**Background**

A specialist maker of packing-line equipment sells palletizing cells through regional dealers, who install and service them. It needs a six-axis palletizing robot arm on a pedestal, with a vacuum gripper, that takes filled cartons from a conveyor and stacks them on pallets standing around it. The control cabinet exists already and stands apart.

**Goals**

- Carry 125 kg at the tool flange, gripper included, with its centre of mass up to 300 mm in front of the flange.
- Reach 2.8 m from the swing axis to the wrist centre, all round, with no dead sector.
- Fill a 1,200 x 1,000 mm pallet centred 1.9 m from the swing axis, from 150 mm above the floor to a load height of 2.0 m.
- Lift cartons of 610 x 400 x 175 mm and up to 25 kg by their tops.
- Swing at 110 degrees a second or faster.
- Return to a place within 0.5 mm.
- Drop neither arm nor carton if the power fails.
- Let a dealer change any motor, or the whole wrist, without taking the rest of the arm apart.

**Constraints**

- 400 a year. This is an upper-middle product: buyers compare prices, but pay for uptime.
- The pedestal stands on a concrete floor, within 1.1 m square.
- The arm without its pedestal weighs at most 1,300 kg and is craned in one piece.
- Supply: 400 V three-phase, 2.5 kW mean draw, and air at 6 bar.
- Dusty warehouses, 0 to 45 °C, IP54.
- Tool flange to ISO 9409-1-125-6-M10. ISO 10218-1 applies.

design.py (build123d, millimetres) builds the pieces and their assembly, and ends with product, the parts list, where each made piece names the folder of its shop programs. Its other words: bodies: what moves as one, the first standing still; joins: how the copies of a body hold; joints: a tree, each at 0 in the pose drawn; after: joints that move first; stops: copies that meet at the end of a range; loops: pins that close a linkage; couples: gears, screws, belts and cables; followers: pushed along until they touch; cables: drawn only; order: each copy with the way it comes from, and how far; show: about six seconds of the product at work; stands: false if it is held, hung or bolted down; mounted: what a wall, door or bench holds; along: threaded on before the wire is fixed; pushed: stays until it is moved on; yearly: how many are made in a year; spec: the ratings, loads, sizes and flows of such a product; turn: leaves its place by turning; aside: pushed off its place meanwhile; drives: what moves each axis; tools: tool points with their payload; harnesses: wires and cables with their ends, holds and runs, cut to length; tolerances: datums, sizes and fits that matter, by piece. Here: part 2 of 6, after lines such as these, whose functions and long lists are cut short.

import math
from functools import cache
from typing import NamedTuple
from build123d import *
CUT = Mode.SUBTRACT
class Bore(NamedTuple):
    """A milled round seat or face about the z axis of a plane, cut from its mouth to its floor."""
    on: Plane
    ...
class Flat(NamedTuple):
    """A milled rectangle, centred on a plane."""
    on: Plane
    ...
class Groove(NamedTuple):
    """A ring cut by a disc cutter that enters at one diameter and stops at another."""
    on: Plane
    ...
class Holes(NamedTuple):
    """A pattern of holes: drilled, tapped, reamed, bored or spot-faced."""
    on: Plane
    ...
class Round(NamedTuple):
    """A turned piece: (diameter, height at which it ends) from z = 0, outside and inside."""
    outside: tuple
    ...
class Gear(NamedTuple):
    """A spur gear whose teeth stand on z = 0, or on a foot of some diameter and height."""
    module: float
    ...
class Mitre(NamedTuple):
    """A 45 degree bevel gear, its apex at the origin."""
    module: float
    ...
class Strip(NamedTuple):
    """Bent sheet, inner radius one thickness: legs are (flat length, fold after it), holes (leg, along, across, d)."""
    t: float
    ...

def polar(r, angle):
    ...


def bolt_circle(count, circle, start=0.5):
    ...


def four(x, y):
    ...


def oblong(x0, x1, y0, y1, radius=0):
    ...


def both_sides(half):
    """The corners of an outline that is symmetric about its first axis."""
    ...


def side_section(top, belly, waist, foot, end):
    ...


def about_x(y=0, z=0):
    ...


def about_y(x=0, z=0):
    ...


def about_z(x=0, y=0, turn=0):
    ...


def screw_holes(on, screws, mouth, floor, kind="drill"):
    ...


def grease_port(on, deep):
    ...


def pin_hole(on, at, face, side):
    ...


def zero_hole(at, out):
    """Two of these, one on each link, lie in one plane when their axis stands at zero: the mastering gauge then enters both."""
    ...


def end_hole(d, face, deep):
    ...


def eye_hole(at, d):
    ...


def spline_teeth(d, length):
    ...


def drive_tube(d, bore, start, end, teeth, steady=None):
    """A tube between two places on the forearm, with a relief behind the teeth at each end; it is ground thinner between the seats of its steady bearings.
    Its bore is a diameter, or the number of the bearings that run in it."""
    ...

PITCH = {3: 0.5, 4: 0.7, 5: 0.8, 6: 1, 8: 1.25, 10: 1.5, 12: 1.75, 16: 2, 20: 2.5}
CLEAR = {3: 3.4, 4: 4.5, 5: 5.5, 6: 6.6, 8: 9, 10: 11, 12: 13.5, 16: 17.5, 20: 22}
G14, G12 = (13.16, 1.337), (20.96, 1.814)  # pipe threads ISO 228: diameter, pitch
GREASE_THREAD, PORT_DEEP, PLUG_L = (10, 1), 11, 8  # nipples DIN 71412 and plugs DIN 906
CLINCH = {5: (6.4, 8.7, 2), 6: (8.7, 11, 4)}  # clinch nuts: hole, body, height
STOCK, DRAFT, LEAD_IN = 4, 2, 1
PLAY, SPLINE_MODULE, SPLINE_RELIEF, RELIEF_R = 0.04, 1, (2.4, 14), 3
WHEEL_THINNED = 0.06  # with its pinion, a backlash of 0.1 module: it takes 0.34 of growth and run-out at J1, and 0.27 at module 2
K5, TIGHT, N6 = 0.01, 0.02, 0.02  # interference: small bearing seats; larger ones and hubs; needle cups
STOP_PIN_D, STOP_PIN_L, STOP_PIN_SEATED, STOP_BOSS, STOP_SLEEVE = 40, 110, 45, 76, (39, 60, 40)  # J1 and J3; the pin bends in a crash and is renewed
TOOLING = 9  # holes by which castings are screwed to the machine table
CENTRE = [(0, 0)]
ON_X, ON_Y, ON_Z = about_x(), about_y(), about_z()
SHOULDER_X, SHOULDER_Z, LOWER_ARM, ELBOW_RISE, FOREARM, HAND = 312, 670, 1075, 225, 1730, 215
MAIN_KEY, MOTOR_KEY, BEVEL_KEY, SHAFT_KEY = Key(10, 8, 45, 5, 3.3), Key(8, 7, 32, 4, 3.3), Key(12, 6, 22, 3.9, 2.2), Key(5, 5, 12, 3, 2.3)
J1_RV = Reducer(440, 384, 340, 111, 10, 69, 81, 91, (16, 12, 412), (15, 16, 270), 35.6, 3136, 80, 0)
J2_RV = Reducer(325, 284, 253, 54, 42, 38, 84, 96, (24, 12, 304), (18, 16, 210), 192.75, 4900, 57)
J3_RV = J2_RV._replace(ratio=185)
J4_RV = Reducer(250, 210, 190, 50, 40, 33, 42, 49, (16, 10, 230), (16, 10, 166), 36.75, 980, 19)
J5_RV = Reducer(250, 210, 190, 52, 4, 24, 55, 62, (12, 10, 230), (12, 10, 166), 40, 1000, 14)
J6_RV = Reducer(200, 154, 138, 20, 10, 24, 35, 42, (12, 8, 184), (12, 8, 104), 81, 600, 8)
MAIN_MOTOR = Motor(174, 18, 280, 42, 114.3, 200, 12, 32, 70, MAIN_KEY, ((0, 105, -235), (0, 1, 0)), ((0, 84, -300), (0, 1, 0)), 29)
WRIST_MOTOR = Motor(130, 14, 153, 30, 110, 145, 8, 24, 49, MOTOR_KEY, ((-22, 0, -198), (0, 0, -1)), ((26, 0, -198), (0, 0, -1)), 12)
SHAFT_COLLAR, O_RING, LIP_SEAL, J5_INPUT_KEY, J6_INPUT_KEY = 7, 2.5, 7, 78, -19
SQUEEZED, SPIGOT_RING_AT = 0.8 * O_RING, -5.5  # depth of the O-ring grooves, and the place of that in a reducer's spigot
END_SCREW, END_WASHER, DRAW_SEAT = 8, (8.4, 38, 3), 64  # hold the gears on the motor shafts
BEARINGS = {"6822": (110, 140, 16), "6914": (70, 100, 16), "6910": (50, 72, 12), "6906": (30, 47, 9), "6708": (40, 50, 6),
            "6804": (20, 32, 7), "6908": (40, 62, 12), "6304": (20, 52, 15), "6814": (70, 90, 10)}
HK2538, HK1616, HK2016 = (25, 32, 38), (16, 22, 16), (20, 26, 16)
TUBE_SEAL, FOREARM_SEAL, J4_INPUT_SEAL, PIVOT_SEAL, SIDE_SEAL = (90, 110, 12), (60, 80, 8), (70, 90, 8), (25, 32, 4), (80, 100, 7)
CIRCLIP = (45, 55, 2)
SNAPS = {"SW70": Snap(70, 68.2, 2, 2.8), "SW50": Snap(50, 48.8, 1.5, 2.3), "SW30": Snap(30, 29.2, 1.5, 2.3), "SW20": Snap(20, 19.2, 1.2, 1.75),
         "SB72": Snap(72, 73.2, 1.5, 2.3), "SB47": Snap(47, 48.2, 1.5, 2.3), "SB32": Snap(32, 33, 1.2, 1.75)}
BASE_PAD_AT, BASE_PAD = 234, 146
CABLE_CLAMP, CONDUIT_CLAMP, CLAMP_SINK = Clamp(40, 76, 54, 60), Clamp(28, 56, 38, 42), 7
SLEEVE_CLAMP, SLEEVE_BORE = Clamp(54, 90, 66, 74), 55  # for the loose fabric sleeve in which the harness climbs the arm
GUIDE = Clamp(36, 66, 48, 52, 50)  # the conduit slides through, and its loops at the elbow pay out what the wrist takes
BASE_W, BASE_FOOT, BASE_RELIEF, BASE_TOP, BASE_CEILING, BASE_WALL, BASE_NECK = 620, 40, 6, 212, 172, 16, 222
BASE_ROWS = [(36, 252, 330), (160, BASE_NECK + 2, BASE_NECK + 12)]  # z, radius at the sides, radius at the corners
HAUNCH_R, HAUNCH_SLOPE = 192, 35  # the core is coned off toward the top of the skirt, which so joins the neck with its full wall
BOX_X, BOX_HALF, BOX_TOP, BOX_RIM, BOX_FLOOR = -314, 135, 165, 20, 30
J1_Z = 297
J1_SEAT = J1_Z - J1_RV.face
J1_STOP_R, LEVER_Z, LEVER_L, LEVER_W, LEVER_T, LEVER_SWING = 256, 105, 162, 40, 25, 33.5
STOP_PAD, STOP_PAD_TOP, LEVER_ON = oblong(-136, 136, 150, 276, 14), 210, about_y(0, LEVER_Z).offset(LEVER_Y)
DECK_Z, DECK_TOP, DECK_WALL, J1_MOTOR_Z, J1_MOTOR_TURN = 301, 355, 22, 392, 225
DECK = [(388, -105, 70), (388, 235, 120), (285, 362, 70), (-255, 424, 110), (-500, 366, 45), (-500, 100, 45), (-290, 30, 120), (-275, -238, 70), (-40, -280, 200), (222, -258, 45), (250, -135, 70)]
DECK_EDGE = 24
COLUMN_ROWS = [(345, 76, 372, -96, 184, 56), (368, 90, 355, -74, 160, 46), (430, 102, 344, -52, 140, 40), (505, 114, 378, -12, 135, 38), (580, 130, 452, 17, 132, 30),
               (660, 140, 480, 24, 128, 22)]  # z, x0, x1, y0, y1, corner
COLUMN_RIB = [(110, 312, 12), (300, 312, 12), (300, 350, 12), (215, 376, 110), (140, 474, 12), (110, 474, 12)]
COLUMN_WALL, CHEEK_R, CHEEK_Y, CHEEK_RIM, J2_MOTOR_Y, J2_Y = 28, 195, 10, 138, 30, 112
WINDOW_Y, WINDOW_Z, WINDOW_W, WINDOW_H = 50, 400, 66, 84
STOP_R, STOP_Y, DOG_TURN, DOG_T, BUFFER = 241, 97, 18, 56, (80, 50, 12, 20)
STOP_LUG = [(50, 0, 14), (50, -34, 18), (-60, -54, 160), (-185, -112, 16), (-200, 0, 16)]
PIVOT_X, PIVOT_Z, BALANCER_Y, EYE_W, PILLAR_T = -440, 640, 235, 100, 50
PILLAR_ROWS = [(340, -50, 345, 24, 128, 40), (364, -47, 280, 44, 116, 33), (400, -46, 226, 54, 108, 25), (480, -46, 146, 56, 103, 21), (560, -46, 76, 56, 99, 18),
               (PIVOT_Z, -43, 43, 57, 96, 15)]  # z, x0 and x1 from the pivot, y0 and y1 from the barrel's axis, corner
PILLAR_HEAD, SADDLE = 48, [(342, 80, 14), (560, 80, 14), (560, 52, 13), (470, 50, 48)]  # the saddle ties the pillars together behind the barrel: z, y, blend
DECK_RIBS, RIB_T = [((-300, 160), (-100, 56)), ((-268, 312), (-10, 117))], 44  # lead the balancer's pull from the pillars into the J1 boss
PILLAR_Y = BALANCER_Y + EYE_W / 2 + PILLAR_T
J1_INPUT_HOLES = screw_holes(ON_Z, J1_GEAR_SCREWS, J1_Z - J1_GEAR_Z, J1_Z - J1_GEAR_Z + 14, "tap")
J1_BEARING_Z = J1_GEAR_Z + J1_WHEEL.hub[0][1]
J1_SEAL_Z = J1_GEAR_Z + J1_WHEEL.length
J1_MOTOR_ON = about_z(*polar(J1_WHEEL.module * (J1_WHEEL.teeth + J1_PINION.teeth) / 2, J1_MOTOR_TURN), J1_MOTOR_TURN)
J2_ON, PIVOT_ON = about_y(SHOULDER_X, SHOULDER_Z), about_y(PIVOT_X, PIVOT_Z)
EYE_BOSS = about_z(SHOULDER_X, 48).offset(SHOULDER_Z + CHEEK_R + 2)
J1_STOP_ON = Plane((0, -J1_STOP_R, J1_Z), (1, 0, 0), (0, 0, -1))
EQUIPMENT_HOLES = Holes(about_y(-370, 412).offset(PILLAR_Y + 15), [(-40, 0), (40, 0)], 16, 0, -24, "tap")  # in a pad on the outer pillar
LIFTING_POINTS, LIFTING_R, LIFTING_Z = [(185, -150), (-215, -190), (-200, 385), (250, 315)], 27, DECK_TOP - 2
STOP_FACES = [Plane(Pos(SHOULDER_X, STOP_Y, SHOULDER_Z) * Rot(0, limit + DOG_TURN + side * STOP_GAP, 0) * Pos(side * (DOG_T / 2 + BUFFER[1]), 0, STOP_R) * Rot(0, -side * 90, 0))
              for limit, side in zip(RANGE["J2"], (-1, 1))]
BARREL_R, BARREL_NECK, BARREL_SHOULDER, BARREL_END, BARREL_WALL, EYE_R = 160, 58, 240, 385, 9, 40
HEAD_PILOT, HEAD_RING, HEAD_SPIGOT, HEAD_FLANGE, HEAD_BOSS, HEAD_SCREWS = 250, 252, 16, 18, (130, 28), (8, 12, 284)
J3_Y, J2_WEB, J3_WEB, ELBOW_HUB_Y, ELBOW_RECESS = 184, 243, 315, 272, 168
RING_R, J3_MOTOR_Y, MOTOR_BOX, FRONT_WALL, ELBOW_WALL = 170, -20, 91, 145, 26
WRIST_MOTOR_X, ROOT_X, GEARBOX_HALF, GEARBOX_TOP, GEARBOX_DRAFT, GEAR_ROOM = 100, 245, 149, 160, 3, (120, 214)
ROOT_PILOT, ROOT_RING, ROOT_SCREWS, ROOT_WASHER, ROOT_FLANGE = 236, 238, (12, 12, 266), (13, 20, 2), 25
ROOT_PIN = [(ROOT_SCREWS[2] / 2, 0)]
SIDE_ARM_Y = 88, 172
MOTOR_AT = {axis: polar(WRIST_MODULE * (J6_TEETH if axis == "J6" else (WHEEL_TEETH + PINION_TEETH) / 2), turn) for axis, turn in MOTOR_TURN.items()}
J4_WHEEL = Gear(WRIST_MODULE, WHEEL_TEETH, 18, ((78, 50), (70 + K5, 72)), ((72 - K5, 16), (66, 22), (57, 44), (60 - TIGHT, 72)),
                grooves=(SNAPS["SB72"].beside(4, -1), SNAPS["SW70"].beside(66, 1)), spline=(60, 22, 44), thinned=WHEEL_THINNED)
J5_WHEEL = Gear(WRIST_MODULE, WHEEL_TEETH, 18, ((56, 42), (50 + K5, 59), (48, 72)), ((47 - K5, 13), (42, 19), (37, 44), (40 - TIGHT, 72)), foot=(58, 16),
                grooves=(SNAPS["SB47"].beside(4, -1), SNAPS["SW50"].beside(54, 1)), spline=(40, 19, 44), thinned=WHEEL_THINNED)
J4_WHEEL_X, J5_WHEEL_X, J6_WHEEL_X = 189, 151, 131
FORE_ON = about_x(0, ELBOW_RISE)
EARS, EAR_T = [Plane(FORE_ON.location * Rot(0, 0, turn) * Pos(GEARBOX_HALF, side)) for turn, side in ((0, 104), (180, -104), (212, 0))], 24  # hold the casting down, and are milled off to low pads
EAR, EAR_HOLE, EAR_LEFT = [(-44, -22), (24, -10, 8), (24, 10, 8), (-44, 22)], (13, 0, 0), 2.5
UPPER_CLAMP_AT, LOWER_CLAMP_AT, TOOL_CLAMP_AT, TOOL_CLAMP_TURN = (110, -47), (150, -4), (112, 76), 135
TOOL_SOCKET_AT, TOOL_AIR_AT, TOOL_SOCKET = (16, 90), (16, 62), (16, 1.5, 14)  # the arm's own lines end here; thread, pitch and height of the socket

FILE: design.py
UPPER_BRACKET = Strip(4, 128, ((48, 90), (156, 0)), (*((1, UPPER_CLAMP_AT[0] + x, UPPER_CLAMP_AT[1], CLINCH[6][0]) for x, _ in SLEEVE_CLAMP.holes), *((0, s, 55, CLEAR[6]) for s in (10, 34))))
LOWER_BRACKET = Strip(4, 210, ((170, -90), (30, 0)), (*((0, s + u, y + v, CLINCH[6][0]) for (s, y), size, turn in ((LOWER_CLAMP_AT, SLEEVE_CLAMP, 90), (TOOL_CLAMP_AT, CONDUIT_CLAMP, TOOL_CLAMP_TURN))
                                                        for x, _ in size.holes for u, v in [polar(x, turn)]),
                                                      (0, *TOOL_SOCKET_AT, TOOL_SOCKET[0] + 0.4), (0, *TOOL_AIR_AT, 13.5), *((0, s, y, CLEAR[6]) for s in (12, 40) for y in (-85, -40))))
UPPER_BRACKET_ON = Plane((FRONT_WALL, 213, 132), (0, 0, 1), (1, 0, 0))
LOWER_BRACKET_ON = Plane((FRONT_WALL, 45, -45), (0, -1, 0), (1, 0, 0))
SIDE_GUIDE_TURN = -5
SIDE_GUIDE_ON = Plane((168, -GEARBOX_HALF - 6, ELBOW_RISE + 45), (polar(1, SIDE_GUIDE_TURN)[0], 0, polar(1, SIDE_GUIDE_TURN)[1]), (0, -1, 0))
ELBOW_NIPPLES = [Plane((190, 0, ELBOW_RISE + GEARBOX_TOP)), Plane((66, 30, 1.3 - MOTOR_BOX - GEARBOX_DRAFT), (1, 0, 0), (0, 0, -1))]
ELBOW_PLUG = Plane(FORE_ON.location * Rot(0, 0, 228) * Pos(GEARBOX_HALF + 2, 0, 175) * Rot(0, 90, 0))
ELBOW_CUTS = [
    Bore(ON_Y, 2 * RING_R + 6, J3_Y + STOCK, J3_Y),
    Bore(ON_Y, J3_RV.body_d, J3_Y, J3_Y - J3_RV.back - 2, True),
    screw_holes(ON_Y, J3_RV.case_screws, J3_Y, J3_Y - 28, "tap"),
    Flat(ON_Y, 184, 184, J3_MOTOR_Y - STOCK, J3_MOTOR_Y),
    Bore(ON_Y, MAIN_MOTOR.pilot, J3_MOTOR_Y, J3_MOTOR_Y + 6, True),
    screw_holes(ON_Y, (4, MAIN_MOTOR.screw, MAIN_MOTOR.circle), J3_MOTOR_Y, J3_MOTOR_Y + 20, "tap"),
    Bore(FORE_ON, 2 * GEARBOX_HALF + 4, ROOT_X + STOCK, ROOT_X),
    Bore(FORE_ON, ROOT_RING + 2 * O_RING + 1, ROOT_X, ROOT_X - SQUEEZED),
    Bore(FORE_ON, ROOT_PILOT, ROOT_X - SQUEEZED, GEAR_ROOM[1] - 1, True),
    screw_holes(FORE_ON, ROOT_SCREWS, ROOT_X, ROOT_X - 21, "tap"), pin_hole(FORE_ON, ROOT_PIN, ROOT_X, -1),
    zero_hole((-RING_R, 160, 0), (-1, 0, 0)), eye_hole((155, 0, ELBOW_NIPPLES[0].origin.Z), 10),
    *(cut for y, z in MOTOR_AT.values() for on in [about_x(y, z + ELBOW_RISE)] for cut in (
        Flat(on, 131, 131, WRIST_MOTOR_X - STOCK, WRIST_MOTOR_X),
        Bore(on, WRIST_MOTOR.pilot, WRIST_MOTOR_X, WRIST_MOTOR_X + 6, True),
        screw_holes(on, (4, WRIST_MOTOR.screw, WRIST_MOTOR.circle), WRIST_MOTOR_X, WRIST_MOTOR_X + 18, "tap"))),
    *(Holes(on, strip.feet, 6, 0, -14, "tap") for on, strip in ((UPPER_BRACKET_ON, UPPER_BRACKET), (LOWER_BRACKET_ON, LOWER_BRACKET))),
    *(cut for on in (*ELBOW_NIPPLES, ELBOW_PLUG) for cut in grease_port(on, ELBOW_WALL + 5)),
    Holes(SIDE_GUIDE_ON, GUIDE.holes, 6, 0, -11, "tap"),
    Holes(FORE_ON, [tuple(FORE_ON.to_local_coords(ear.from_local_coords(EAR_HOLE)))[:2] for ear in EARS], TOOLING, ROOT_X - 20, ROOT_X - 20 - EAR_T, "tooling"),
    *(Flat(Plane(ear.location * Pos(EAR_LEFT + 14, 0)), 28, 64, ROOT_X - 20, ROOT_X - 21 - EAR_T) for ear in EARS),
    Holes(ON_Y, [(32, -188), (46, -200), (92, -190), (92, -166)], TOOLING, SIDE_ARM_Y[1], SIDE_ARM_Y[0], "tooling")]

# ---- Forearm, measured from the elbow
J4_X, FOREARM_WALL, ROOT_SPIGOT = 1435, 9, 6
FOREARM_SKIN = [(112, 276, 6), (104, 320, 120), (80, 410, 300), (68, 800, 3000), (68, 1200, 600), (84, 1345, 60), (113, 1382, 12), (114, 1404, 4)]  # radius, x, blend
RAIL_X, RAIL_Z, RAIL_W, RAIL_T, RAIL_POSTS = (400, 1200), 92, 70, 12, (480, 820, 1160)
RAIL_GUIDES = (425, 640, 1060)
TOP_ON = Plane((0, 0, 0), (0, -1, 0), (0, 0, 1))
RAIL_CUTS = [Holes(TOP_ON, [(0, x) for x in RAIL_POSTS], 15, RAIL_T, 4, "spot"), Holes(TOP_ON, [(0, x) for x in RAIL_POSTS], CLEAR[8], 4, 0),
             Holes(TOP_ON, [(y, x) for x in RAIL_GUIDES for y, _ in GUIDE.holes], 6, RAIL_T, -2, "tap")]
NOSE_GUIDE_ON = Plane(Pos(1305, -98, 0) * Rot(0, 0, -9) * Rot(90, 0, -90 - 35))  # leads the conduit close round the far side of the nose
ROOT_BEARING_X = ROOT_X - ROOT_SPIGOT
ROOT_SHOULDER_X = ROOT_BEARING_X + BEARINGS["6914"][2]
ROOT_SEAL_X, RETAINER, RETAINER_SCREWS = ROOT_SHOULDER_X + 9, (92, 200, 4), (6, 6, 184)
FOREARM_CUTS = [
    Bore(ON_X, 302, ROOT_BEARING_X - STOCK, ROOT_BEARING_X),
    Bore(ON_X, 302, ROOT_BEARING_X, ROOT_X, True, ROOT_PILOT - PLAY),
    Bore(ON_X, BEARINGS["6914"][1] - TIGHT, ROOT_BEARING_X, ROOT_SHOULDER_X, True),
    Bore(ON_X, RETAINER[0], ROOT_SHOULDER_X, ROOT_SEAL_X - 2),
    Bore(ON_X, FOREARM_SEAL[1], ROOT_SEAL_X - 2, ROOT_SEAL_X + FOREARM_SEAL[2], True),
    screw_holes(ON_X, RETAINER_SCREWS, ROOT_BEARING_X, ROOT_BEARING_X + 14, "tap"), pin_hole(ON_X, ROOT_PIN, ROOT_X, 1),
    Groove(ON_X, 298, 242, ROOT_X + ROOT_FLANGE, ROOT_X + ROOT_FLANGE + 8),
    screw_holes(ON_X, ROOT_SCREWS, ROOT_X, ROOT_X + ROOT_FLANGE),
    Bore(ON_X, 256, J4_X + STOCK, J4_X),
    Bore(ON_X, J4_RV.body_d, J4_X, J4_X - J4_RV.back - 2, True),
    screw_holes(ON_X, J4_RV.case_screws, J4_X, J4_X - 20, "tap"),
    Holes(TOP_ON, RAIL_CUTS[0].at, 8, RAIL_Z, RAIL_Z - 18, "tap"), Holes(NOSE_GUIDE_ON, GUIDE.holes, 6, 0, -12, "tap"),
    zero_hole((J4_X - 14, J4_RV.flange_d / 2, 0), (0, 1, 0)), eye_hole((1265, 0, RAIL_Z), 10)]

# ---- Wrist: the origin is where J4, J5 and J6 meet
J4_SEAT, WRIST_FLANGE, NECK_R, WRIST_PILOT = J4_X + J4_RV.face - FOREARM, 20, 54, 4
J5_Y, J5_FLANGE_R, WRIST_ROOM, BEVEL_ROOM = -124, 110, 46, 63
J5_SEAT = J5_Y + J5_RV.face
LARGE_MITRE, SMALL_MITRE = Mitre(2.5, 32, 14, 62, 58, 40, BEVEL_KEY, (46, 2)), Mitre(2, 20, 9, 32, 28, 15, SHAFT_KEY)
# Each bevel gear is drawn against a shim, whose thickness the fitter picks for the tooth contact, by an end screw or a ring nut
SMALL_SHIM, LARGE_SHIM, LARGE_WASHER, QUILL_NUT = (SMALL_MITRE.bore, 21, 0.5), (LARGE_MITRE.bore, 50, 1), (8.4, 46, 3), (38, 54, 8)
BEVEL_BEARINGS, SIDE_Y, SIDE_FLOOR, SIDE_GEAR_Y, SIDE_TOP, SIDE_COVER_T = (48, 71), 80, 98, 102, 134, 8
BEVEL_SHAFT_Y = 17
SMALL_SEAT = SMALL_MITRE.back + SMALL_SHIM[2] - BEVEL_SHAFT_Y
BEVEL_SHAFT = Round(((SMALL_MITRE.bore, SMALL_SEAT), (20 + K5, 46), (27, 54), (20 + K5, 85), (15 + TIGHT, 105)))
BEVEL_SHAFT_KEYS, BEVEL_SHAFT_L = (8, 95), BEVEL_SHAFT.outside[-1][1]
BEVEL_SHAFT_CUTS = [end_hole(5, BEVEL_SHAFT_L, -13), end_hole(5, 0, 13)]
SIDE_GEAR = Gear(2, 28, 16, ((28, 20),), ((15, 20),), SHAFT_KEY)
IDLER = Gear(2, 28, 20, ((30, 33.5),), ((HK1616[1] - N6, 33.5),), thinned=WHEEL_THINNED)
IDLER_X, IDLER_Y, IDLER_PIN_L = SIDE_GEAR.module * SIDE_GEAR.teeth, (SIDE_FLOOR + SIDE_TOP - IDLER.length) / 2, 50
LAY_X, J6_X, TILT_RING_R, TILT_RING_Y = 2 * IDLER_X, 156, 131, (J5_Y + J5_RV.flange, -69)
LAY_ON = about_y(LAY_X, 0)
INPUT_HOLES = {"J1": J1_INPUT_HOLES, "J5": end_hole(END_SCREW, J5_RV.face + 29, -20), "J6": end_hole(5, LAY_X + BEVEL_SHAFT_Y - J6_X, 13)}
# The tilting body is a cradle from the J5 ring to the side gear case: y, x of its crest, radius there, x of its shoulders, half width there, and at the J6 face
TILT_ROWS = [(-92, 114, 140, 125, 98, 88), (-58, 114, 116, 128, 100, 97), (-40, 114, 84, 134, 101, 101), (-22, 95, 40, 139, 102, 102), (0, 84, 34, 141, 102, 102), (36, 80, 34, 137, 97, 96),
             (54, 78, 41, 120, 90, 87), (68, 78, 94, 92, 80, 76), (SIDE_Y + 2 * STOCK, 78, 150, 85, 70, 55)]
TILT_WEB, TILT_HALF = 97, TILT_ROWS[4][-1]
SIDE_ROWS = [(SIDE_Y - STOCK, -88, 79, 74, 64, J6_X - 0.5), (105, -87, 76, 71, 57, J6_X - 1.5), (SIDE_TOP, -84, 69, 66, 49, J6_X - 3)]  # y, x of the top, half widths at J5, at the waist and at the foot, x of the foot
SIDE_OUTLINE = side_section(*SIDE_ROWS[-1][1:])
CASE_SCREWS = both_sides([(99, 50), (140, 38)])
# The J5 carrier is shifted in the play of its pilot until a dial gauge on the tilting body runs true on the trunnion within 0.01. The side gear case then floats
# on its screws until its bearing has centred it there; it is tightened, reamed with the tilting body and dowelled
CASE_DOWELS, CASE_DOWEL, CASE_DOWEL_Y, LAY_BOSS, CASE_FLOAT = both_sides([(120, 45)]), (8, 70), SIDE_Y - 10, 60, 1
SIDE_SKIRT, SIDE_SKIRT_Y, TRUNNION, TRUNNION_TOP = 144, SIDE_Y - 2 - SIDE_SEAL[2], BEARINGS["6814"][0] - PLAY, SIDE_Y + 12
SIDE_SEAL_Y, IDLER_PIN_Y = SIDE_SKIRT_Y + 1 + SIDE_SEAL[2], SIDE_TOP - 0.2 - IDLER_PIN_L
SIDE_COVER_SCREWS = both_sides([(-70, 24), (-22, 54), (34, 57)])
J5_CARRIER_AT = [polar(J5_RV.carrier_screws[2] / 2, (k - 5.5) * 22.5) for k in range(J5_RV.carrier_screws[0])]  # the circle is open at the neck
J6_CASE_AT = [p for p in bolt_circle(J6_RV.case_screws[0], J6_RV.case_screws[2]) if p[0] < SIDE_Y - 10]
# Input cartridge: both bevel pinions are fitted on the bench; the shim under its flange sets the large one, whose nut also closes the stack of bearings
INPUT_X, INPUT_D, INPUT_SHIM, INPUT_SCREWS = -240, 88, (88.5, 112, 0.5), (4, 5, 100)
INPUT_HOUSING = Round(((INPUT_SHIM[1], 5), (INPUT_D - TIGHT, 88), (76, 178)), ((74, 76), (64, 126), (62, 138), (56, 166), (62, 178)))
QUILL_X, STUB_X, QUILL_KEY, STUB_KEY, QUILL_SPACER = -190, -160, 142, 136, (40.1, 46, 28)
QUILL = Round(((50, 72), (46, 76), (40 + K5, 128), (LARGE_MITRE.bore, 155), (QUILL_NUT[0], 164)), ((37, 58), (32, 72), (27, 76), (22, 112), (HK2016[1] - N6, 128), (27, 156), (30, 164)),
              grooves=((37, 41, 26, 32), SNAPS["SB32"].beside(65, -1), (QUILL_NUT[0], 35.7, 155, 157.5)), spline=(40, 0, 26), pitch=1.5)
STUB = Round(((26, 32), (23, 35), (20 + K5, 42), (HK2016[0], 143 - SMALL_SEAT), (SMALL_MITRE.bore, 143)), ((17, 29), (0, 143)), grooves=((17, 21, 21, 26), SNAPS["SW20"].beside(42, 1)), spline=(20, 0, 21))
STUB_CUTS = [end_hole(5, STUB.outside[-1][1], -13)]
INPUT_CUTS = [screw_holes(ON_Z, INPUT_SCREWS, 0, INPUT_HOUSING.outside[0][1])]
INPUT_SEAT = INPUT_X + INPUT_HOUSING.outside[0][1] + INPUT_SHIM[2]
BEVEL_TOP = BEVEL_BEARINGS[1] + BEARINGS["6304"][2]
SIDE_PLUGS = [(28, 26), (84, -26)]  # fill and drain the side gear case
LAY_R, TILT_PLUG_R = 33, 39
WRIST_PLUGS = [Plane(Rot(0, turn, 0) * Pos(0, -24, 76)) for turn in (0, 180)]  # fill and drain the rooms of the bevel gears
TILT_PLUGS = [Plane(Pos(LAY_X, 32) * Rot(0, turn, 0) * Pos(0, 0, TILT_PLUG_R)) for turn in (-35, -145)]
NECK_PAD = Holes(about_z(-165, 0).offset(NECK_R + 0.5), [(0, -24), (0, 24)], 6, 0, -9, "tap")  # for a tool's hose clamp
TRUNNION_SEAT, SIDE_SEAL_TRACK = Bore(ON_Y, 116, TRUNNION_TOP, SIDE_Y - 0.5, True, TRUNNION), Bore(ON_Y, 130, SIDE_Y - 0.5, SIDE_SKIRT_Y - 1.5, True, SIDE_SEAL[0])
WRIST_CUTS = [
    Bore(ON_X, 216, J4_SEAT - WRIST_PILOT - STOCK, J4_SEAT - WRIST_PILOT),
    Bore(ON_X, J4_RV.carrier_d, J4_SEAT - WRIST_PILOT, J4_SEAT, True),
    Groove(ON_X, 212, 142, J4_SEAT + WRIST_FLANGE, J4_SEAT + WRIST_FLANGE + 8),
    screw_holes(ON_X, J4_RV.carrier_screws, J4_SEAT, J4_SEAT + WRIST_FLANGE),
    Bore(ON_X, INPUT_SHIM[1] + 2, J4_SEAT, INPUT_SEAT),
    Holes(ON_X, CENTRE, INPUT_D, INPUT_SEAT, INPUT_X + 94, "bore"),
    screw_holes(ON_X, INPUT_SCREWS, INPUT_SEAT, INPUT_SEAT + 13, "tap"),
    pin_hole(ON_X, J4_RV.pin, J4_SEAT, 1), pin_hole(ON_Y, J5_RV.pin, J5_SEAT, 1),
    zero_hole((J4_SEAT + 10, 105, 0), (0, 1, 0)), zero_hole((0, J5_SEAT + 10, J5_FLANGE_R), (0, 0, 1)),
    Bore(ON_Y, 2 * J5_FLANGE_R + 6, J5_SEAT - WRIST_PILOT - STOCK, J5_SEAT - WRIST_PILOT),
    Bore(ON_Y, J5_RV.carrier_d, J5_SEAT - WRIST_PILOT, J5_SEAT, True),
    Holes(ON_Y, J5_CARRIER_AT, 18, 40, J5_SEAT + WRIST_FLANGE, "spot"),
    Holes(ON_Y, J5_CARRIER_AT, CLEAR[10], J5_SEAT, J5_SEAT + WRIST_FLANGE),
    Bore(ON_Y, SIDE_SEAL[1], TRUNNION_TOP + STOCK, TRUNNION_TOP), TRUNNION_SEAT, SIDE_SEAL_TRACK,
    Holes(ON_Y, CENTRE, BEARINGS["6304"][1], TRUNNION_TOP, BEVEL_BEARINGS[0], "bore"),
    Holes(ON_Y, CENTRE, 44, BEVEL_BEARINGS[0], 30, "spot"),
    Groove(ON_Y, 51, CIRCLIP[1], BEVEL_TOP + CIRCLIP[2] + 0.15, BEVEL_TOP),
    *(Holes(on, CENTRE, GREASE_THREAD[0], 0, -14, "tap", GREASE_THREAD[1]) for on in WRIST_PLUGS), NECK_PAD]
TORQUE_PIN_AT, TORQUE_PIN, TORQUE_PIN_SEATED = (-84, -84), (8, 90), 18  # holds the stator of the tool's feed-through
TILT_CUTS = [
    Holes(ON_X, [TORQUE_PIN_AT], TORQUE_PIN[0], J6_X, J6_X - TORQUE_PIN_SEATED - 3, "gauge"),
    Bore(ON_Y, 380, TILT_RING_Y[0] - STOCK, TILT_RING_Y[0]),
    Bore(ON_Y, J5_RV.body_d, TILT_RING_Y[0], TILT_RING_Y[1] + 1, True),
    screw_holes(ON_Y, J5_RV.case_screws, TILT_RING_Y[0], TILT_RING_Y[0] + 20, "tap"),
    Bore(ON_X, 284, J6_X + STOCK, J6_X),
    Bore(ON_X, J6_RV.body_d, J6_X, J6_X - J6_RV.back - 1, True),
    Holes(ON_X, CENTRE, 50, J6_X - J6_RV.back - 1, LAY_X - 8, "spot"),
    Holes(ON_X, J6_CASE_AT, 8, J6_X, J6_X - 13, "tap"),
    Bore(LAY_ON, 2 * LAY_R + 6, BEVEL_TOP + STOCK, BEVEL_TOP - 0.5),
    Bore(LAY_ON, 176, BEVEL_TOP - 0.5, SIDE_Y, island=LAY_BOSS),
    Holes(LAY_ON, CENTRE, BEARINGS["6304"][1], BEVEL_TOP - 0.5, BEVEL_BEARINGS[0], "bore"),
    Holes(LAY_ON, CENTRE, 44, BEVEL_BEARINGS[0], 0, "spot"),
    zero_hole((0, -85, TILT_RING_R), (0, 0, 1)), zero_hole((J6_X - 6, 0, TILT_HALF), (0, 0, 1)),
    Holes(ON_Y, CASE_SCREWS, 8, SIDE_Y, SIDE_Y - 15, "tap"), Holes(ON_Y, CASE_DOWELS, CASE_DOWEL[0], SIDE_Y, CASE_DOWEL_Y - 3, "gauge"),
    *(Holes(on, CENTRE, GREASE_THREAD[0], 0, -20, "tap", GREASE_THREAD[1]) for on in TILT_PLUGS),
    Holes(ON_Y, [polar(119, a) for a in (-150, -60, 60, 150)], TOOLING, TILT_RING_Y[0] - STOCK, TILT_RING_Y[1], "tooling")]
SIDE_STOCK = 2.5
SIDE_CASE_CUTS = [
    Flat(about_y(35, 0), 250, 150, SIDE_TOP + SIDE_STOCK, SIDE_TOP), Bore(ON_Y, SIDE_SKIRT + 12, SIDE_SKIRT_Y - SIDE_STOCK, SIDE_SKIRT_Y),
    Flat(about_y(IDLER_X, 0), LAY_X + 68, 68, SIDE_TOP, SIDE_FLOOR, 33),
    Holes(ON_Y, SIDE_COVER_SCREWS, 6, SIDE_TOP, SIDE_TOP - 14, "tap"),
    Bore(ON_Y, 344, SIDE_SKIRT_Y, SIDE_Y, island=SIDE_SKIRT),
    Bore(ON_Y, SIDE_SEAL[1], SIDE_SKIRT_Y, SIDE_SEAL_Y, True),
    Bore(ON_Y, BEARINGS["6814"][1] - 2 * TIGHT, SIDE_SEAL_Y, SIDE_Y + BEARINGS["6814"][2], True),
    Bore(ON_Y, 82, SIDE_Y + BEARINGS["6814"][2], TRUNNION_TOP + 2),
    Bore(LAY_ON, LAY_BOSS + 2 * CASE_FLOAT, SIDE_Y, BEVEL_TOP + 0.1),
    Holes(ON_Y, [(0, 0), (LAY_X, 0)], 44, SIDE_Y, SIDE_FLOOR + 1, "spot"),
    Holes(about_y(IDLER_X, 0), CENTRE, HK1616[0] - 0.05, SIDE_FLOOR, IDLER_PIN_Y, "blind"),
    Holes(ON_Y, CASE_SCREWS, CLEAR[8], SIDE_Y, SIDE_TOP), Holes(ON_Y, CASE_DOWELS, CASE_DOWEL[0], SIDE_Y, SIDE_TOP, "ream")]
SIDE_COVER_CUTS = [Holes(ON_Z, CASE_SCREWS + CASE_DOWELS, CLEAR[8], SIDE_COVER_T, 0), Holes(ON_Z, SIDE_COVER_SCREWS, CLEAR[6], SIDE_COVER_T, 0),
                   Holes(ON_Z, SIDE_PLUGS, GREASE_THREAD[0], SIDE_COVER_T, -2, "tap", GREASE_THREAD[1])]
J5_COVER, J5_COVER_FLOOR = ((206, 5), (J5_RV.flange_d + 4, 14)), 8  # diameter and height of its crown and of its rim
J5_COVER_CUTS = [Bore(ON_Z, 260, 14 + SIDE_STOCK, 14), Bore(ON_Z, J5_RV.body_d, 14, J5_COVER_FLOOR, True), Bore(ON_Z, 260, 5 - SIDE_STOCK, 5, island=J5_RV.body_d + 2),
                 screw_holes(ON_Z, J5_RV.case_screws, 5, 14)]
# Tool flange to ISO 9409-1-125-6-M10
FLANGE_D, FLANGE_PILOT, FLANGE_SCREWS, FLANGE_PIN, FLANGE_T = 160, 80, (6, 10, 125), 10, HAND - J6_X - J6_RV.face
TOOL_FLANGE = Round(((FLANGE_D, 8), (174, FLANGE_T + 3)), ((FLANGE_PILOT, 8), (0, FLANGE_T), (J6_RV.carrier_d, FLANGE_T + 3)))
FLANGE_PIN_AT, TOOL_DOWEL = [(FLANGE_SCREWS[2] / 2, 0)], (FLANGE_PIN, FLANGE_PIN, 20, 16)
J6_CARRIER_AT, FLANGE_ZERO_TURN = bolt_circle(J6_RV.carrier_screws[0], J6_RV.carrier_screws[2]), 240
TOOL_FLANGE_CUTS = [Holes(ON_Z, J6_CARRIER_AT, 14.5, 0, 9, "spot"), Holes(ON_Z, J6_CARRIER_AT, CLEAR[8], 9, FLANGE_T), pin_hole(ON_Z, J6_RV.pin, FLANGE_T, -1),
                    zero_hole((*polar(TOOL_FLANGE.outside[1][0] / 2, FLANGE_ZERO_TURN), 14), (*polar(1, FLANGE_ZERO_TURN), 0)),
                    screw_holes(ON_Z, FLANGE_SCREWS, 0, FLANGE_T + 3, "tap"), Holes(ON_Z, FLANGE_PIN_AT, FLANGE_PIN, 0, FLANGE_T, "ream")]

# ---- Nested drive shafts
# Each is pressed into its wheel's spline at the elbow, and slides in a spline at the wrist: the forearm grows freely, and the wrist comes off as a unit.
# Steady bearings join the three into one beam, which whirls at 4700 rpm, a third over the 3510 of the J6 shaft. Each is pressed on between two snap rings, and floats in a ground seat in the end of the next tube.
STEADIES, SEAT_SPARE, BORE_STOCK = {"6708": (498, 1340), "6804": (348, 1379)}, 5, 1
TUBE_END, TUBE_EASED, TUBE_MOUTH = 60, 0.04, 0.8  # the chamfer of the mouth leads the bearings in
J4_TUBE_X, J5_TUBE_X, J6_SHAFT_X = J4_WHEEL_X + J4_WHEEL.spline[1], J5_WHEEL_X + J5_WHEEL.spline[1], J6_WHEEL_X
J4_TUBE = drive_tube(60, "6708", J4_TUBE_X, J4_X - J4_RV.back - 2, (22, 30))
J5_TUBE = drive_tube(40, "6804", J5_TUBE_X, FOREARM + QUILL_X + 24, (25, 26), "6708")
J6_SHAFT = drive_tube(20, 12, J6_SHAFT_X, FOREARM + STUB_X + 19, (15, 21), "6804")

# ---- Gripper: the origin is the middle of the tool flange
ADAPTER_T, FRAME_L, FRAME_W, PLATE_T, JOIN_T = 20, 540, 190, 10, 4
ADAPTER = Round(((170, ADAPTER_T), (FLANGE_PILOT - PLAY, ADAPTER_T + 5)), ((50, ADAPTER_T + 5),))
PLATE_SCREWS, ADAPTER_SINK = four(30, 38), 11
ADAPTER_CUTS = [Holes(ON_Z, bolt_circle(FLANGE_SCREWS[0], FLANGE_SCREWS[2]), 17.5, 0, ADAPTER_SINK, "spot"), screw_holes(ON_Z, FLANGE_SCREWS, ADAPTER_SINK, ADAPTER_T),
                Holes(ON_Z, PLATE_SCREWS, 10, 0, ADAPTER_T + 3, "tap"), Holes(ON_Z, FLANGE_PIN_AT, FLANGE_PIN, 0, ADAPTER_T, "ream")]
GRID, SLOT, SLOT_LIP, SLOT_DEEP, SLOT_ROOM = 45, 10, 4.5, 13.5, 20  # 45-series profile, slot 10
FRAME_TOP = -ADAPTER_T - PLATE_T
FRAME_BOTTOM, WALL_Y = FRAME_TOP - 5 * GRID, (FRAME_W - GRID) / 2
TOP_SCREWS = four(240, WALL_Y) + four(105, WALL_Y)
TEE_PLATE = [(-66, 21, 3), (-66, -21, 3), (-21, -111, 3), (21, -111, 3), (66, -21, 3), (66, 21, 3)]
TEE_HOLES = [(-GRID, 0), (0, 0), (GRID, 0), (0, -GRID), (0, -2 * GRID)]
CORNER_PLATE = [(-21, -21, 3), (111, -21, 3), (111, 21, 3), (21, 111, 3), (-21, 111, 3)]
CORNER_HOLES = [(0, 2 * GRID), (0, GRID), (0, 0), (GRID, 0), (2 * GRID, 0)]
BARS_X, BAR, CUP_Y, CUP_D, CUP_H = (-240, -72, 72, 240), (30, 290, 15), 128, 75, 33
BAR_CUTS = [Holes(ON_Z, [(0, -CUP_Y), (0, CUP_Y)], G14[0], BAR[2], -3, "tap", G14[1]), Holes(ON_Z, [(0, -WALL_Y), (0, 0), (0, WALL_Y)], CLEAR[8], BAR[2], 0)]
MANIFOLD, GALLERY_Z, GALLERY_D, PORTS, EJECTOR_X = (390, 50, 50), 31, 19, four(156, 11)[:3] + four(14, 11), 105
TOP_PORT = 165, 0  # its hose leaves the frame's open end, and comes down to the front corner cup
MANIFOLD_CUTS = [Holes(ON_Z, PORTS, G14[0], 0, 9, "tap", G14[1]), Holes(ON_Z, PORTS, 9, 0, GALLERY_Z, "spot"), Holes(ON_Z, [(x, 0) for x in BARS_X[1:3]], 8, 0, 13, "tap"),
                 Holes(ON_Z, [(EJECTOR_X, 0), TOP_PORT], G14[0], MANIFOLD[2], GALLERY_Z + 5, "tap", G14[1]),
                 *(Holes(about_x(0, GALLERY_Z), CENTRE, G12[0], side * MANIFOLD[0] / 2, side * (MANIFOLD[0] / 2 - 14), "tap", G12[1]) for side in (-1, 1))]
# A rotary feed-through round the adapter passes air and signals across J6, so that the conduit follows J4 and J5 only; a pin on the tilting body holds its stator
FEED_BORE, FEED_RACE, FEED_D, FEED_ARM, FEED_SCREWS = ADAPTER.outside[0][0] + 0.2, 192, 222, 13, four(84, 33)
FEED_OUTLETS, FEED_OUTLET, FEED_OUTLET_Z = both_sides([(-89, 14)]), 9, FRAME_TOP - 2
GLAND_AT, GLAND_H = (195, 0), 20
FEED_HOLES, GLAND_HOLES = Holes(ON_Z, FEED_SCREWS, 5, -ADAPTER_T, 9 - ADAPTER_T, "tap"), Holes(about_z(*GLAND_AT, 90).offset(-1), CONDUIT_CLAMP.holes, 6, 0, -FEED_ARM, "tap")
PLATE_CUTS = [Holes(ON_Z, TOP_SCREWS, CLEAR[8], PLATE_T, 0), Holes(ON_Z, PLATE_SCREWS, CLEAR[10], PLATE_T, 0), Holes(ON_Z, FEED_SCREWS, CLEAR[5], PLATE_T, 0), Holes(ON_Z, FEED_OUTLETS, FEED_OUTLET + 8, PLATE_T, 0)]
ELBOW_PORT, STUD_PORT, EJECTOR_H, CUP_STUD = (22, 0, 15), (0, 0, 16), 66, 7.5
CARTON, CARTON_AT = (610, 400, 175), (-15, 0)


# ======== Features

def outline(*corners):
    """A face through corners (x, y) or (x, y, radius)."""
    turn = sum(a[0] * b[1] - a[1] * b[0] for a, b in zip(corners, corners[1:] + corners[:1]))
    with BuildSketch() as sketch:
        Polygon(*[c[:2] for c in corners[::1 if turn > 0 else -1]], align=None)
        for x, y, radius in (c for c in corners if len(c) == 3):
            fillet(sketch.vertices().sort_by_distance((x, y, 0))[0], radius)
    return sketch.sketch


def centred(length, width, radius=0):
    return oblong(-length / 2, length / 2, -width / 2, width / 2, radius)


def regular(sides, across):
    return [polar(across / 2 / math.cos(math.pi / sides), (k + 0.5) * 360 / sides) for k in range(sides)]


def extruded(on, start, end, corners, draft=0, mode=Mode.ADD):
    extrude(on.offset(start) * outline(*corners), end - start, taper=draft, mode=mode)


def revolved(on, *profile, mode=Mode.ADD):
    """A profile of (radius, height) or (radius, height, blend), turned about the plane's z axis."""
    revolve(Plane(on.origin, on.x_dir, -on.y_dir) * outline(*profile), Axis(on.origin, on.z_dir), mode=mode)


def rounds(on, d, start, end, at=CENTRE, mode=Mode.ADD):
    with Locations(on.offset((start + end) / 2)), Locations(*at):
        Cylinder(d / 2, abs(end - start), mode=mode)


def ring(on, bore, outside, start, end, mode=Mode.ADD):
    revolved(on, *oblong(bore / 2, outside / 2, start, end), mode=mode)


def blend(piece, radius):
    """Fillets the seam that the last feature has made."""
    fillet(piece.edges(Select.NEW), radius)


def eased(rows, count):
    """Rows at even steps, on curves that pass through the given ones and never overshoot them."""
    steps = [math.hypot(b[0] - a[0], max(abs(v - u) for u, v in zip(a[1:], b[1:]))) for a, b in zip(rows, rows[1:])]
    rates = [[(v - u) / h for u, v in zip(a, b)] for a, b, h in zip(rows, rows[1:], steps)]
    slopes = [rates[0], *([2 * p * q / (p + q) if p * q > 0 else 0 for p, q in zip(a, b)] for a, b in zip(rates, rates[1:])), rates[-1]]
    out = []
    for i in range(count):
        s, k = i * sum(steps) / (count - 1), 0
        while k < len(steps) - 1 and s > steps[k]:
            s, k = s - steps[k], k + 1
        t, h = s / steps[k], steps[k]
        out.append([(1 + 2 * t) * (1 - t) ** 2 * a + t * (1 - t) ** 2 * h * p + t * t * (3 - 2 * t) * b + t * t * (t - 1) * h * q for a, b, p, q in zip(rows[k], rows[k + 1], slopes[k], slopes[k + 1])])
    return out


def skin(on, rows, section=oblong, count=10):
    """A smooth body through rows of a level on the plane and the sizes of the section there."""
    return Solid.make_loft([(on.offset(level) * outline(*section(*sizes))).wire() for level, *sizes in eased(rows, count)])


def cushion(on, start, end, corners, radius):
    """A rib, lug or plate whose two faces have rounded edges."""
    with BuildPart(mode=Mode.PRIVATE) as body:
        extruded(on, start, end, corners)
        fillet([edge for face in body.faces().filter_by(on) for edge in face.edges()], radius)
    return body.part


def tap_drill(holes):
    """The core drill of a thread, and the level that it reaches."""
    pitch = holes.pitch or PITCH[holes.d]
    return round((holes.d - pitch) * 20) / 20, holes.floor + math.copysign(3 * pitch, holes.floor - holes.mouth)


def machine(cuts):
    """Cuts seats, flats, grooves and holes into the piece that is being built."""
    drilled = []
    for cut in cuts:
        up = math.copysign(1, cut.mouth - cut.floor)
        above, lead = cut.mouth + up * 0.5, cut.mouth - up * LEAD_IN
        match cut:
            case Flat():
                extruded(cut.on, cut.floor, above, centred(cut.length, cut.width, cut.corner), mode=CUT)
            case Groove():
                ring(cut.on, cut.enters, cut.stops, cut.mouth, cut.floor, CUT)
            case Bore(fit=False):
                ring(cut.on, cut.island, cut.d, cut.floor, above, CUT)
            case Bore(island=0) | Holes(kind="bore" | "blind" | "through"):
                r = cut.d / 2
                revolved(cut.on, (0, cut.floor), (r, cut.floor), (r, lead), (r + LEAD_IN + 0.5, above), (0, above), mode=CUT)
            case Bore():
                r = cut.island / 2
                revolved(cut.on, (cut.d / 2, cut.floor), (r, cut.floor), (r, lead), (r - LEAD_IN - 0.5, above), (cut.d / 2, above), mode=CUT)
            case Holes(kind="pointed"):
                revolved(cut.on, (0, cut.floor - up * 0.3 * cut.d), (cut.d / 2, cut.floor), (cut.d / 2, above), (0, above), mode=CUT)
            case Holes():
                with BuildPart(mode=Mode.PRIVATE) as holes:
                    rounds(cut.on, cut.d, above, cut.floor, cut.at)
                    if cut.kind == "tap":
                        rounds(cut.on, tap_drill(cut)[0], cut.mouth, tap_drill(cut)[1], cut.at)
                drilled += holes.solids()
    if drilled:
        add(drilled, mode=CUT)


def stepped(steps, side, edge):
    """(radius, height) along a turned piece's outside (side 1) or inside (-1), its edges chamfered."""
    points, start = [], 0
    for k, (d, end) in enumerate(steps):
        for level, way, other in ((start, 1, k - 1), (end, -1, k + 1)):
            rise = side * (d - steps[other][0]) / 2 if 0 <= other < len(steps) else math.inf
            corner = [(d / 2 - side * edge, level), (d / 2, level + way * edge)][::way]
            points += corner if d and rise > 2 * edge else [(d / 2, level)]
        start = end
    return points


def turned(size):
    revolved(ON_Z, *stepped(size.outside, 1, size.edge), *stepped(size.inside or ((0, size.outside[-1][1]),), -1, size.edge)[::-1])
    for mouth, floor, start, end in size.grooves:
        if end - start > 4 * RELIEF_R:
            revolved(ON_Z, *oblong(floor / 2, mouth, start, end, RELIEF_R), mode=CUT)
        else:
            ring(ON_Z, mouth + math.copysign(1, mouth - floor), floor, start, end, CUT)
    if size.spline:
        extruded(ON_Z, *size.spline[1:], spline_socket(size.spline[0]), mode=CUT)


def key_seat(key, d, z):
    """The floor of a keyway in a shaft along z; the key stands toward +x."""
    return Plane((d / 2 - key.in_shaft, 0, z), (0, 0, 1), (1, 0, 0))


def keyways(key, d, levels):
    with BuildSketch(*[key_seat(key, d, z) for z in levels]) as slots:
        SlotOverall(key.length, key.width)
    extrude(slots.sketch, key.height, mode=CUT)


def half_tooth(module, teeth, r, backlash):
    """Half the angle, in degrees, that a 20 degree involute tooth covers at a radius."""
    pitch = module * teeth / 2
    unrolled = lambda q: math.tan(a := math.acos(min(pitch * math.cos(math.radians(20)) / q, 1))) - a
    return math.degrees((math.pi * module / 2 - backlash) / (2 * pitch) + unrolled(pitch) - unrolled(r))


def spline_socket(d):
    """The corners of the broach for a 20 degree involute spline."""
    size = spline_teeth(d, 0)
    pitch = size.module * size.teeth / 2
    flank = [(r, half_tooth(size.module, size.teeth, r, -TIGHT)) for r in (pitch - 0.55 * size.module, pitch + 0.25 * size.module, pitch + 1.05 * size.module)]
    return [polar(r, k * 360 / size.teeth + side * half) for k in range(size.teeth) for side in (-1, 1) for r, half in flank[::-side]]


def tooth_gaps(gear, start):
    pitch = gear.module * gear.teeth / 2
    root = pitch - 1.25 * gear.module
    foot = max(root + 0.4 * gear.module, pitch * math.cos(math.radians(20)))
    edge = lambda r: 180 / gear.teeth - half_tooth(gear.module, gear.teeth, r, gear.backlash)
    with BuildSketch() as gap:
        with BuildLine():
            flanks = [ThreePointArc(*[polar(r, side * edge(r)) for r in (foot, pitch, pitch + 1.05 * gear.module)]) for side in (1, -1)]
            Polyline(flanks[0] @ 0, polar(root, 0.6 * edge(foot)), polar(root, -0.6 * edge(foot)), flanks[1] @ 0)
            Polyline(flanks[0] @ 1, (pitch + 2 * gear.module, 0), flanks[1] @ 1)
        make_face()
    extrude([Pos(0, 0, start) * Rot(0, 0, (k + 0.5) * 360 / gear.teeth) * gap.face() for k in range(gear.teeth)], gear.face, dir=(0, 0, 1), mode=CUT)


def leg_planes(strip):
    """The underside of each leg of a bent strip, from the leg's start."""
    place, planes = Location(), []
    for length, fold in strip.legs:
        planes.append(Plane(place))
        centre = 2 * strip.t if fold > 0 else -strip.t
        place = place * Pos(length, 0, centre) * Rot(0, -fold, 0) * Pos(0, 0, -centre)
    return planes

def folded(strip):
    planes = leg_planes(strip)
    for on, (length, fold) in zip(planes, strip.legs):
        extruded(on, 0, strip.t, oblong(0, length, -strip.width / 2, strip.width / 2))
        if fold:
            end = on.location * Plane.YZ.offset(length).location * outline(*oblong(-strip.width / 2, strip.width / 2, 0, strip.t))
            revolve(end, Axis(on.from_local_coords((length, 0, 2 * strip.t if fold > 0 else -strip.t)), on.y_dir * -fold), abs(fold))
    if strip.notch:
        extruded(ON_Z, 0, strip.width, oblong(strip.notch[0], 2 * strip.legs[0][0], *strip.notch[1:], strip.t), mode=CUT)
    for leg, along, across, d in strip.holes:
        rounds(planes[leg], d, 0, strip.t, [(along, across)], CUT)


# ======== Castings, as they leave the sand

def base_cone(inset=0):
    """The base's skirt: round at the neck, swelling toward the four corners of the foot."""
    lobed = lambda z, side, corner: Wire([Edge.make_three_point_arc(*[(*polar(r - inset, a + turn), z) for r, turn in ((side, 0), (corner, 45), (side, 90))]) for a in range(0, 360, 90)])
    return Solid.make_loft([lobed(*row) for row in BASE_ROWS], ruled=True)


@cache
def base_casting():
    low, high = BASE_ROWS[0][0], BASE_ROWS[-1][0]
    with BuildPart() as base:
        extruded(ON_Z, BASE_RELIEF, BASE_FOOT, centred(BASE_W, BASE_W, 70), DRAFT)
        fillet(base.edges().group_by(Axis.Z)[-1], 5)
        for at in four(BASE_PAD_AT, BASE_PAD_AT):
            revolved(about_z(*at), (0, -STOCK), (BASE_PAD / 2 - 1, -STOCK), (BASE_PAD / 2, BASE_RELIEF), (0, BASE_RELIEF))
        add(base_cone())
        blend(base, 8)
        revolved(ON_Z, (0, high - 10), (BASE_NECK, high - 10), (BASE_NECK - 2, BASE_TOP + STOCK), (0, BASE_TOP + STOCK))
        extruded(ON_X, BOX_X, -150, [(-BOX_HALF - 4, BASE_RELIEF), (BOX_HALF + 4, BASE_RELIEF), (BOX_HALF, BOX_TOP, 10), (-BOX_HALF, BOX_TOP, 10)])
        extruded(ON_Z, low, STOP_PAD_TOP, STOP_PAD, 1.5)
        apex = (LEVER_W / 2 + 0.32) / math.sin(math.radians(LEVER_SWING))
        rise, half = polar(220, LEVER_SWING)
        extruded(Plane(LEVER_ON.location * Pos(0, 40) * Rot(1.2, 0, 0) * Pos(0, -40)), 0, 45, [(0, apex, LEVER_W / 2 - 6), (-half, apex - rise), (half, apex - rise)], mode=CUT)
        room = base_cone(BASE_WALL)
        with BuildPart(mode=CUT):
            add(room)
            revolved(ON_Z, (0, 0), (HAUNCH_R + high / math.tan(math.radians(HAUNCH_SLOPE)), 0), (HAUNCH_R, high), (0, high), mode=Mode.INTERSECT)
        extrude(room.faces().sort_by(Axis.Z)[0], low + STOCK, dir=(0, 0, -1), mode=CUT)
        revolved(ON_Z, (0, high - 5), (198, high - 5), (196, BASE_CEILING + 6, 8), (156, BASE_CEILING + 6), (152, BASE_CEILING - STOCK), (50, BASE_CEILING - STOCK), (48, J1_SEAT + STOCK),
                 (J1_RV.carrier_d / 2 - STOCK - 1, J1_SEAT + STOCK), (J1_RV.carrier_d / 2 - STOCK, BASE_TOP + STOCK), (0, BASE_TOP + STOCK), mode=CUT)
        rounds(LEVER_ON, 44, -52, -5)
        extruded(ON_X, BOX_X, -150, oblong(BOX_RIM - BOX_HALF, BOX_HALF - BOX_RIM, BOX_FLOOR, BOX_TOP - BOX_RIM, 8), mode=CUT)
    return base.part


def column_room():
    with BuildPart() as room:
        loft([ON_Z.offset(z) * outline(*oblong(x0 + COLUMN_WALL, x1 - COLUMN_WALL, y0 + COLUMN_WALL, y1 - COLUMN_WALL, 14)) for z, x0, x1, y0, y1, _ in COLUMN_ROWS], ruled=True)
        extruded(ON_Z, DECK_TOP + 10, SHOULDER_Z - 80, oblong(0, 500, -100, 200), mode=Mode.INTERSECT)
        rounds(J2_ON, J2_RV.flange_d + 15, -100, 200, mode=CUT)
    return room.part


@cache
def turret_casting():
    seat, under = J1_RV.flange_d / 2 + 4, DECK_TOP - DECK_WALL
    with BuildPart() as turret:
        # Deck with a skirt, and the boss over the J1 gears
        extruded(ON_Z, DECK_Z, DECK_TOP, DECK, DRAFT)
        fillet(turret.edges().group_by(Axis.Z)[-1], DECK_EDGE)
        extrude(ON_Z.offset(DECK_Z) * Face(outline(*DECK).wire().offset_2d(-16)), under - DECK_Z, dir=(0, 0, 1), taper=DRAFT, mode=CUT)
        revolved(ON_Z, (0, J1_Z - STOCK), (seat, J1_Z - STOCK), (seat + 3, under + 4), (170, under + 4), (138, J1_MOTOR_Z - 3, 14), (0, J1_MOTOR_Z - 3))
        blend(turret, 8)
        extruded(J1_MOTOR_ON, under + 6, J1_MOTOR_Z + STOCK, centred(186, 186, 16), DRAFT)
        revolved(J1_STOP_ON, (0, STOCK), (STOP_BOSS / 2, STOCK), (STOP_BOSS / 2 + 0.5, J1_Z - DECK_Z), (STOP_BOSS / 2 - 2, -80, 8), (0, -80))
        for at in LIFTING_POINTS:
            revolved(about_z(*at), (0, DECK_Z + 4), (21, DECK_Z + 4), (23, under + 4), (0, under + 4))
        # Column and cheek
        add(skin(ON_Z, COLUMN_ROWS))
        revolved(J2_ON, (0, CHEEK_Y), (CHEEK_R - 2, CHEEK_Y, 10), (CHEEK_R, 84, 8), (CHEEK_R - 6, 92, 8), (CHEEK_R - 7, CHEEK_RIM, 4), (0, CHEEK_RIM))
        blend(turret, 5)
        revolved(EYE_BOSS, (0, -53), (25, -53), (22, STOCK), (0, STOCK))
        add(cushion(ON_X, 296, 322, COLUMN_RIB, 10))
        for face, side in zip(STOP_FACES, (-1, 1)):
            add(cushion(Plane(face.origin, face.x_dir * side, face.y_dir * -side), -side * (BUFFER[0] / 2 - 1), side * (BUFFER[0] / 2 + 1), STOP_LUG, 7))
        # Pillars of the balancer's pivot
        for side in (-1, 1):
            add(skin(about_z(PIVOT_X, BALANCER_Y), [(z, x0, x1, side * y0, side * y1, r) for z, x0, x1, y0, y1, r in PILLAR_ROWS]))
            near, far = (BALANCER_Y + side * y for y in (EYE_W / 2 + 5, EYE_W / 2 + PILLAR_T - 1))
            revolved(PIVOT_ON, (0, near), (PILLAR_HEAD, near, 12), (PILLAR_HEAD, far, 12), (0, far))
        add(cushion(about_x(BALANCER_Y), PIVOT_X - 40, PIVOT_X - 12, [(y, z, r) for z, y, r in both_sides(SADDLE)], 10))
        rounds(PIVOT_ON, 74, BALANCER_Y + EYE_W / 2 - 3, PILLAR_Y + STOCK)
        rounds(PIVOT_ON, 74, BALANCER_Y - EYE_W / 2 + 3, 2 * BALANCER_Y - PILLAR_Y)
        extruded(EQUIPMENT_HOLES.on, -16, 0, centred(150, 80, 28), 40)
        for start, end in DECK_RIBS:
            along = Vector(end) - Vector(start)
            extruded(Plane(start, along.cross(Vector(0, 0, -1)), along), 0, along.length, [(y, z, *r) for z, y, *r in both_sides([(DECK_Z + 1, RIB_T / 2 - 6), (DECK_TOP - 4, RIB_T / 2), (J1_MOTOR_Z - 5, RIB_T / 2 - 6, 14)])])
        # Cored rooms: J1 gears, J2 reducer and motor, the column with its windows
        revolved(ON_Z, (0, J1_Z - STOCK), (J1_RV.body_d / 2 - STOCK, J1_Z - STOCK), (J1_RV.body_d / 2 - STOCK - 1, J1_Z + 15), (131, J1_Z + 15), (129, J1_BEARING_Z, 3), (66, J1_BEARING_Z),
                 (65, J1_SEAL_Z - STOCK), (50, J1_SEAL_Z - STOCK), (48, J1_MOTOR_Z + STOCK), (0, J1_MOTOR_Z + STOCK), mode=CUT)
        revolved(J1_MOTOR_ON, (0, J1_Z), (37, J1_Z), (35, J1_MOTOR_Z + STOCK), (0, J1_MOTOR_Z + STOCK), mode=CUT)
        for floor, reach in ((J1_Z, 18), (DECK_TOP - 11, 62)):
            extruded(J1_MOTOR_ON, floor, J1_MOTOR_Z - 30, oblong(-60, reach, -72, 72, 10), mode=CUT)
        revolved(J2_ON, (0, 0), (50, 0), (50, 64), (110, 64, 8), (114, 42), (J2_RV.body_d / 2 - STOCK, 42, 5), (J2_RV.body_d / 2 - STOCK, J2_Y + STOCK), (J2_RV.flange_d / 2, J2_Y + STOCK),
                 (J2_RV.flange_d / 2, CHEEK_RIM + 5), (0, CHEEK_RIM + 5), mode=CUT)
        extruded(J2_ON, 0, J2_MOTOR_Y - STOCK, centred(182, 182, 12), mode=CUT)
        add(column_room(), mode=CUT)
        extruded(ON_Y, -12, 200, oblong(168, 286, -455, -DECK_TOP - 4, 30), mode=CUT)
        extruded(about_x(WINDOW_Y, WINDOW_Z), 270, 380, centred(WINDOW_W, WINDOW_H, 28), mode=CUT)
    return turret.part


def barrel_profile(wall=0):
    return [(EYE_R + 7 - wall, BARREL_NECK + wall), (BARREL_R - wall, BARREL_SHOULDER + wall / 4, 60 - wall)]


@cache
def balancer_barrel_casting():
    end, bore = BARREL_END + STOCK, HEAD_PILOT / 2 - STOCK
    with BuildPart() as barrel:
        revolved(ON_X, (0, 10), (30, 12), *barrel_profile(), (BARREL_R, end), (0, end))
        revolved(ON_Y, (0, -EYE_W / 2 - STOCK), (EYE_R - 2, -EYE_W / 2 - STOCK), (EYE_R, 0), (EYE_R - 2, EYE_W / 2 + STOCK), (0, EYE_W / 2 + STOCK))
        blend(barrel, 8)
        revolved(ON_X, (0, BARREL_NECK + BARREL_WALL), *barrel_profile(BARREL_WALL), (BARREL_R - BARREL_WALL, end - 62, 20), (bore, end - 36), (bore, end), (0, end), mode=CUT)
    return barrel.part
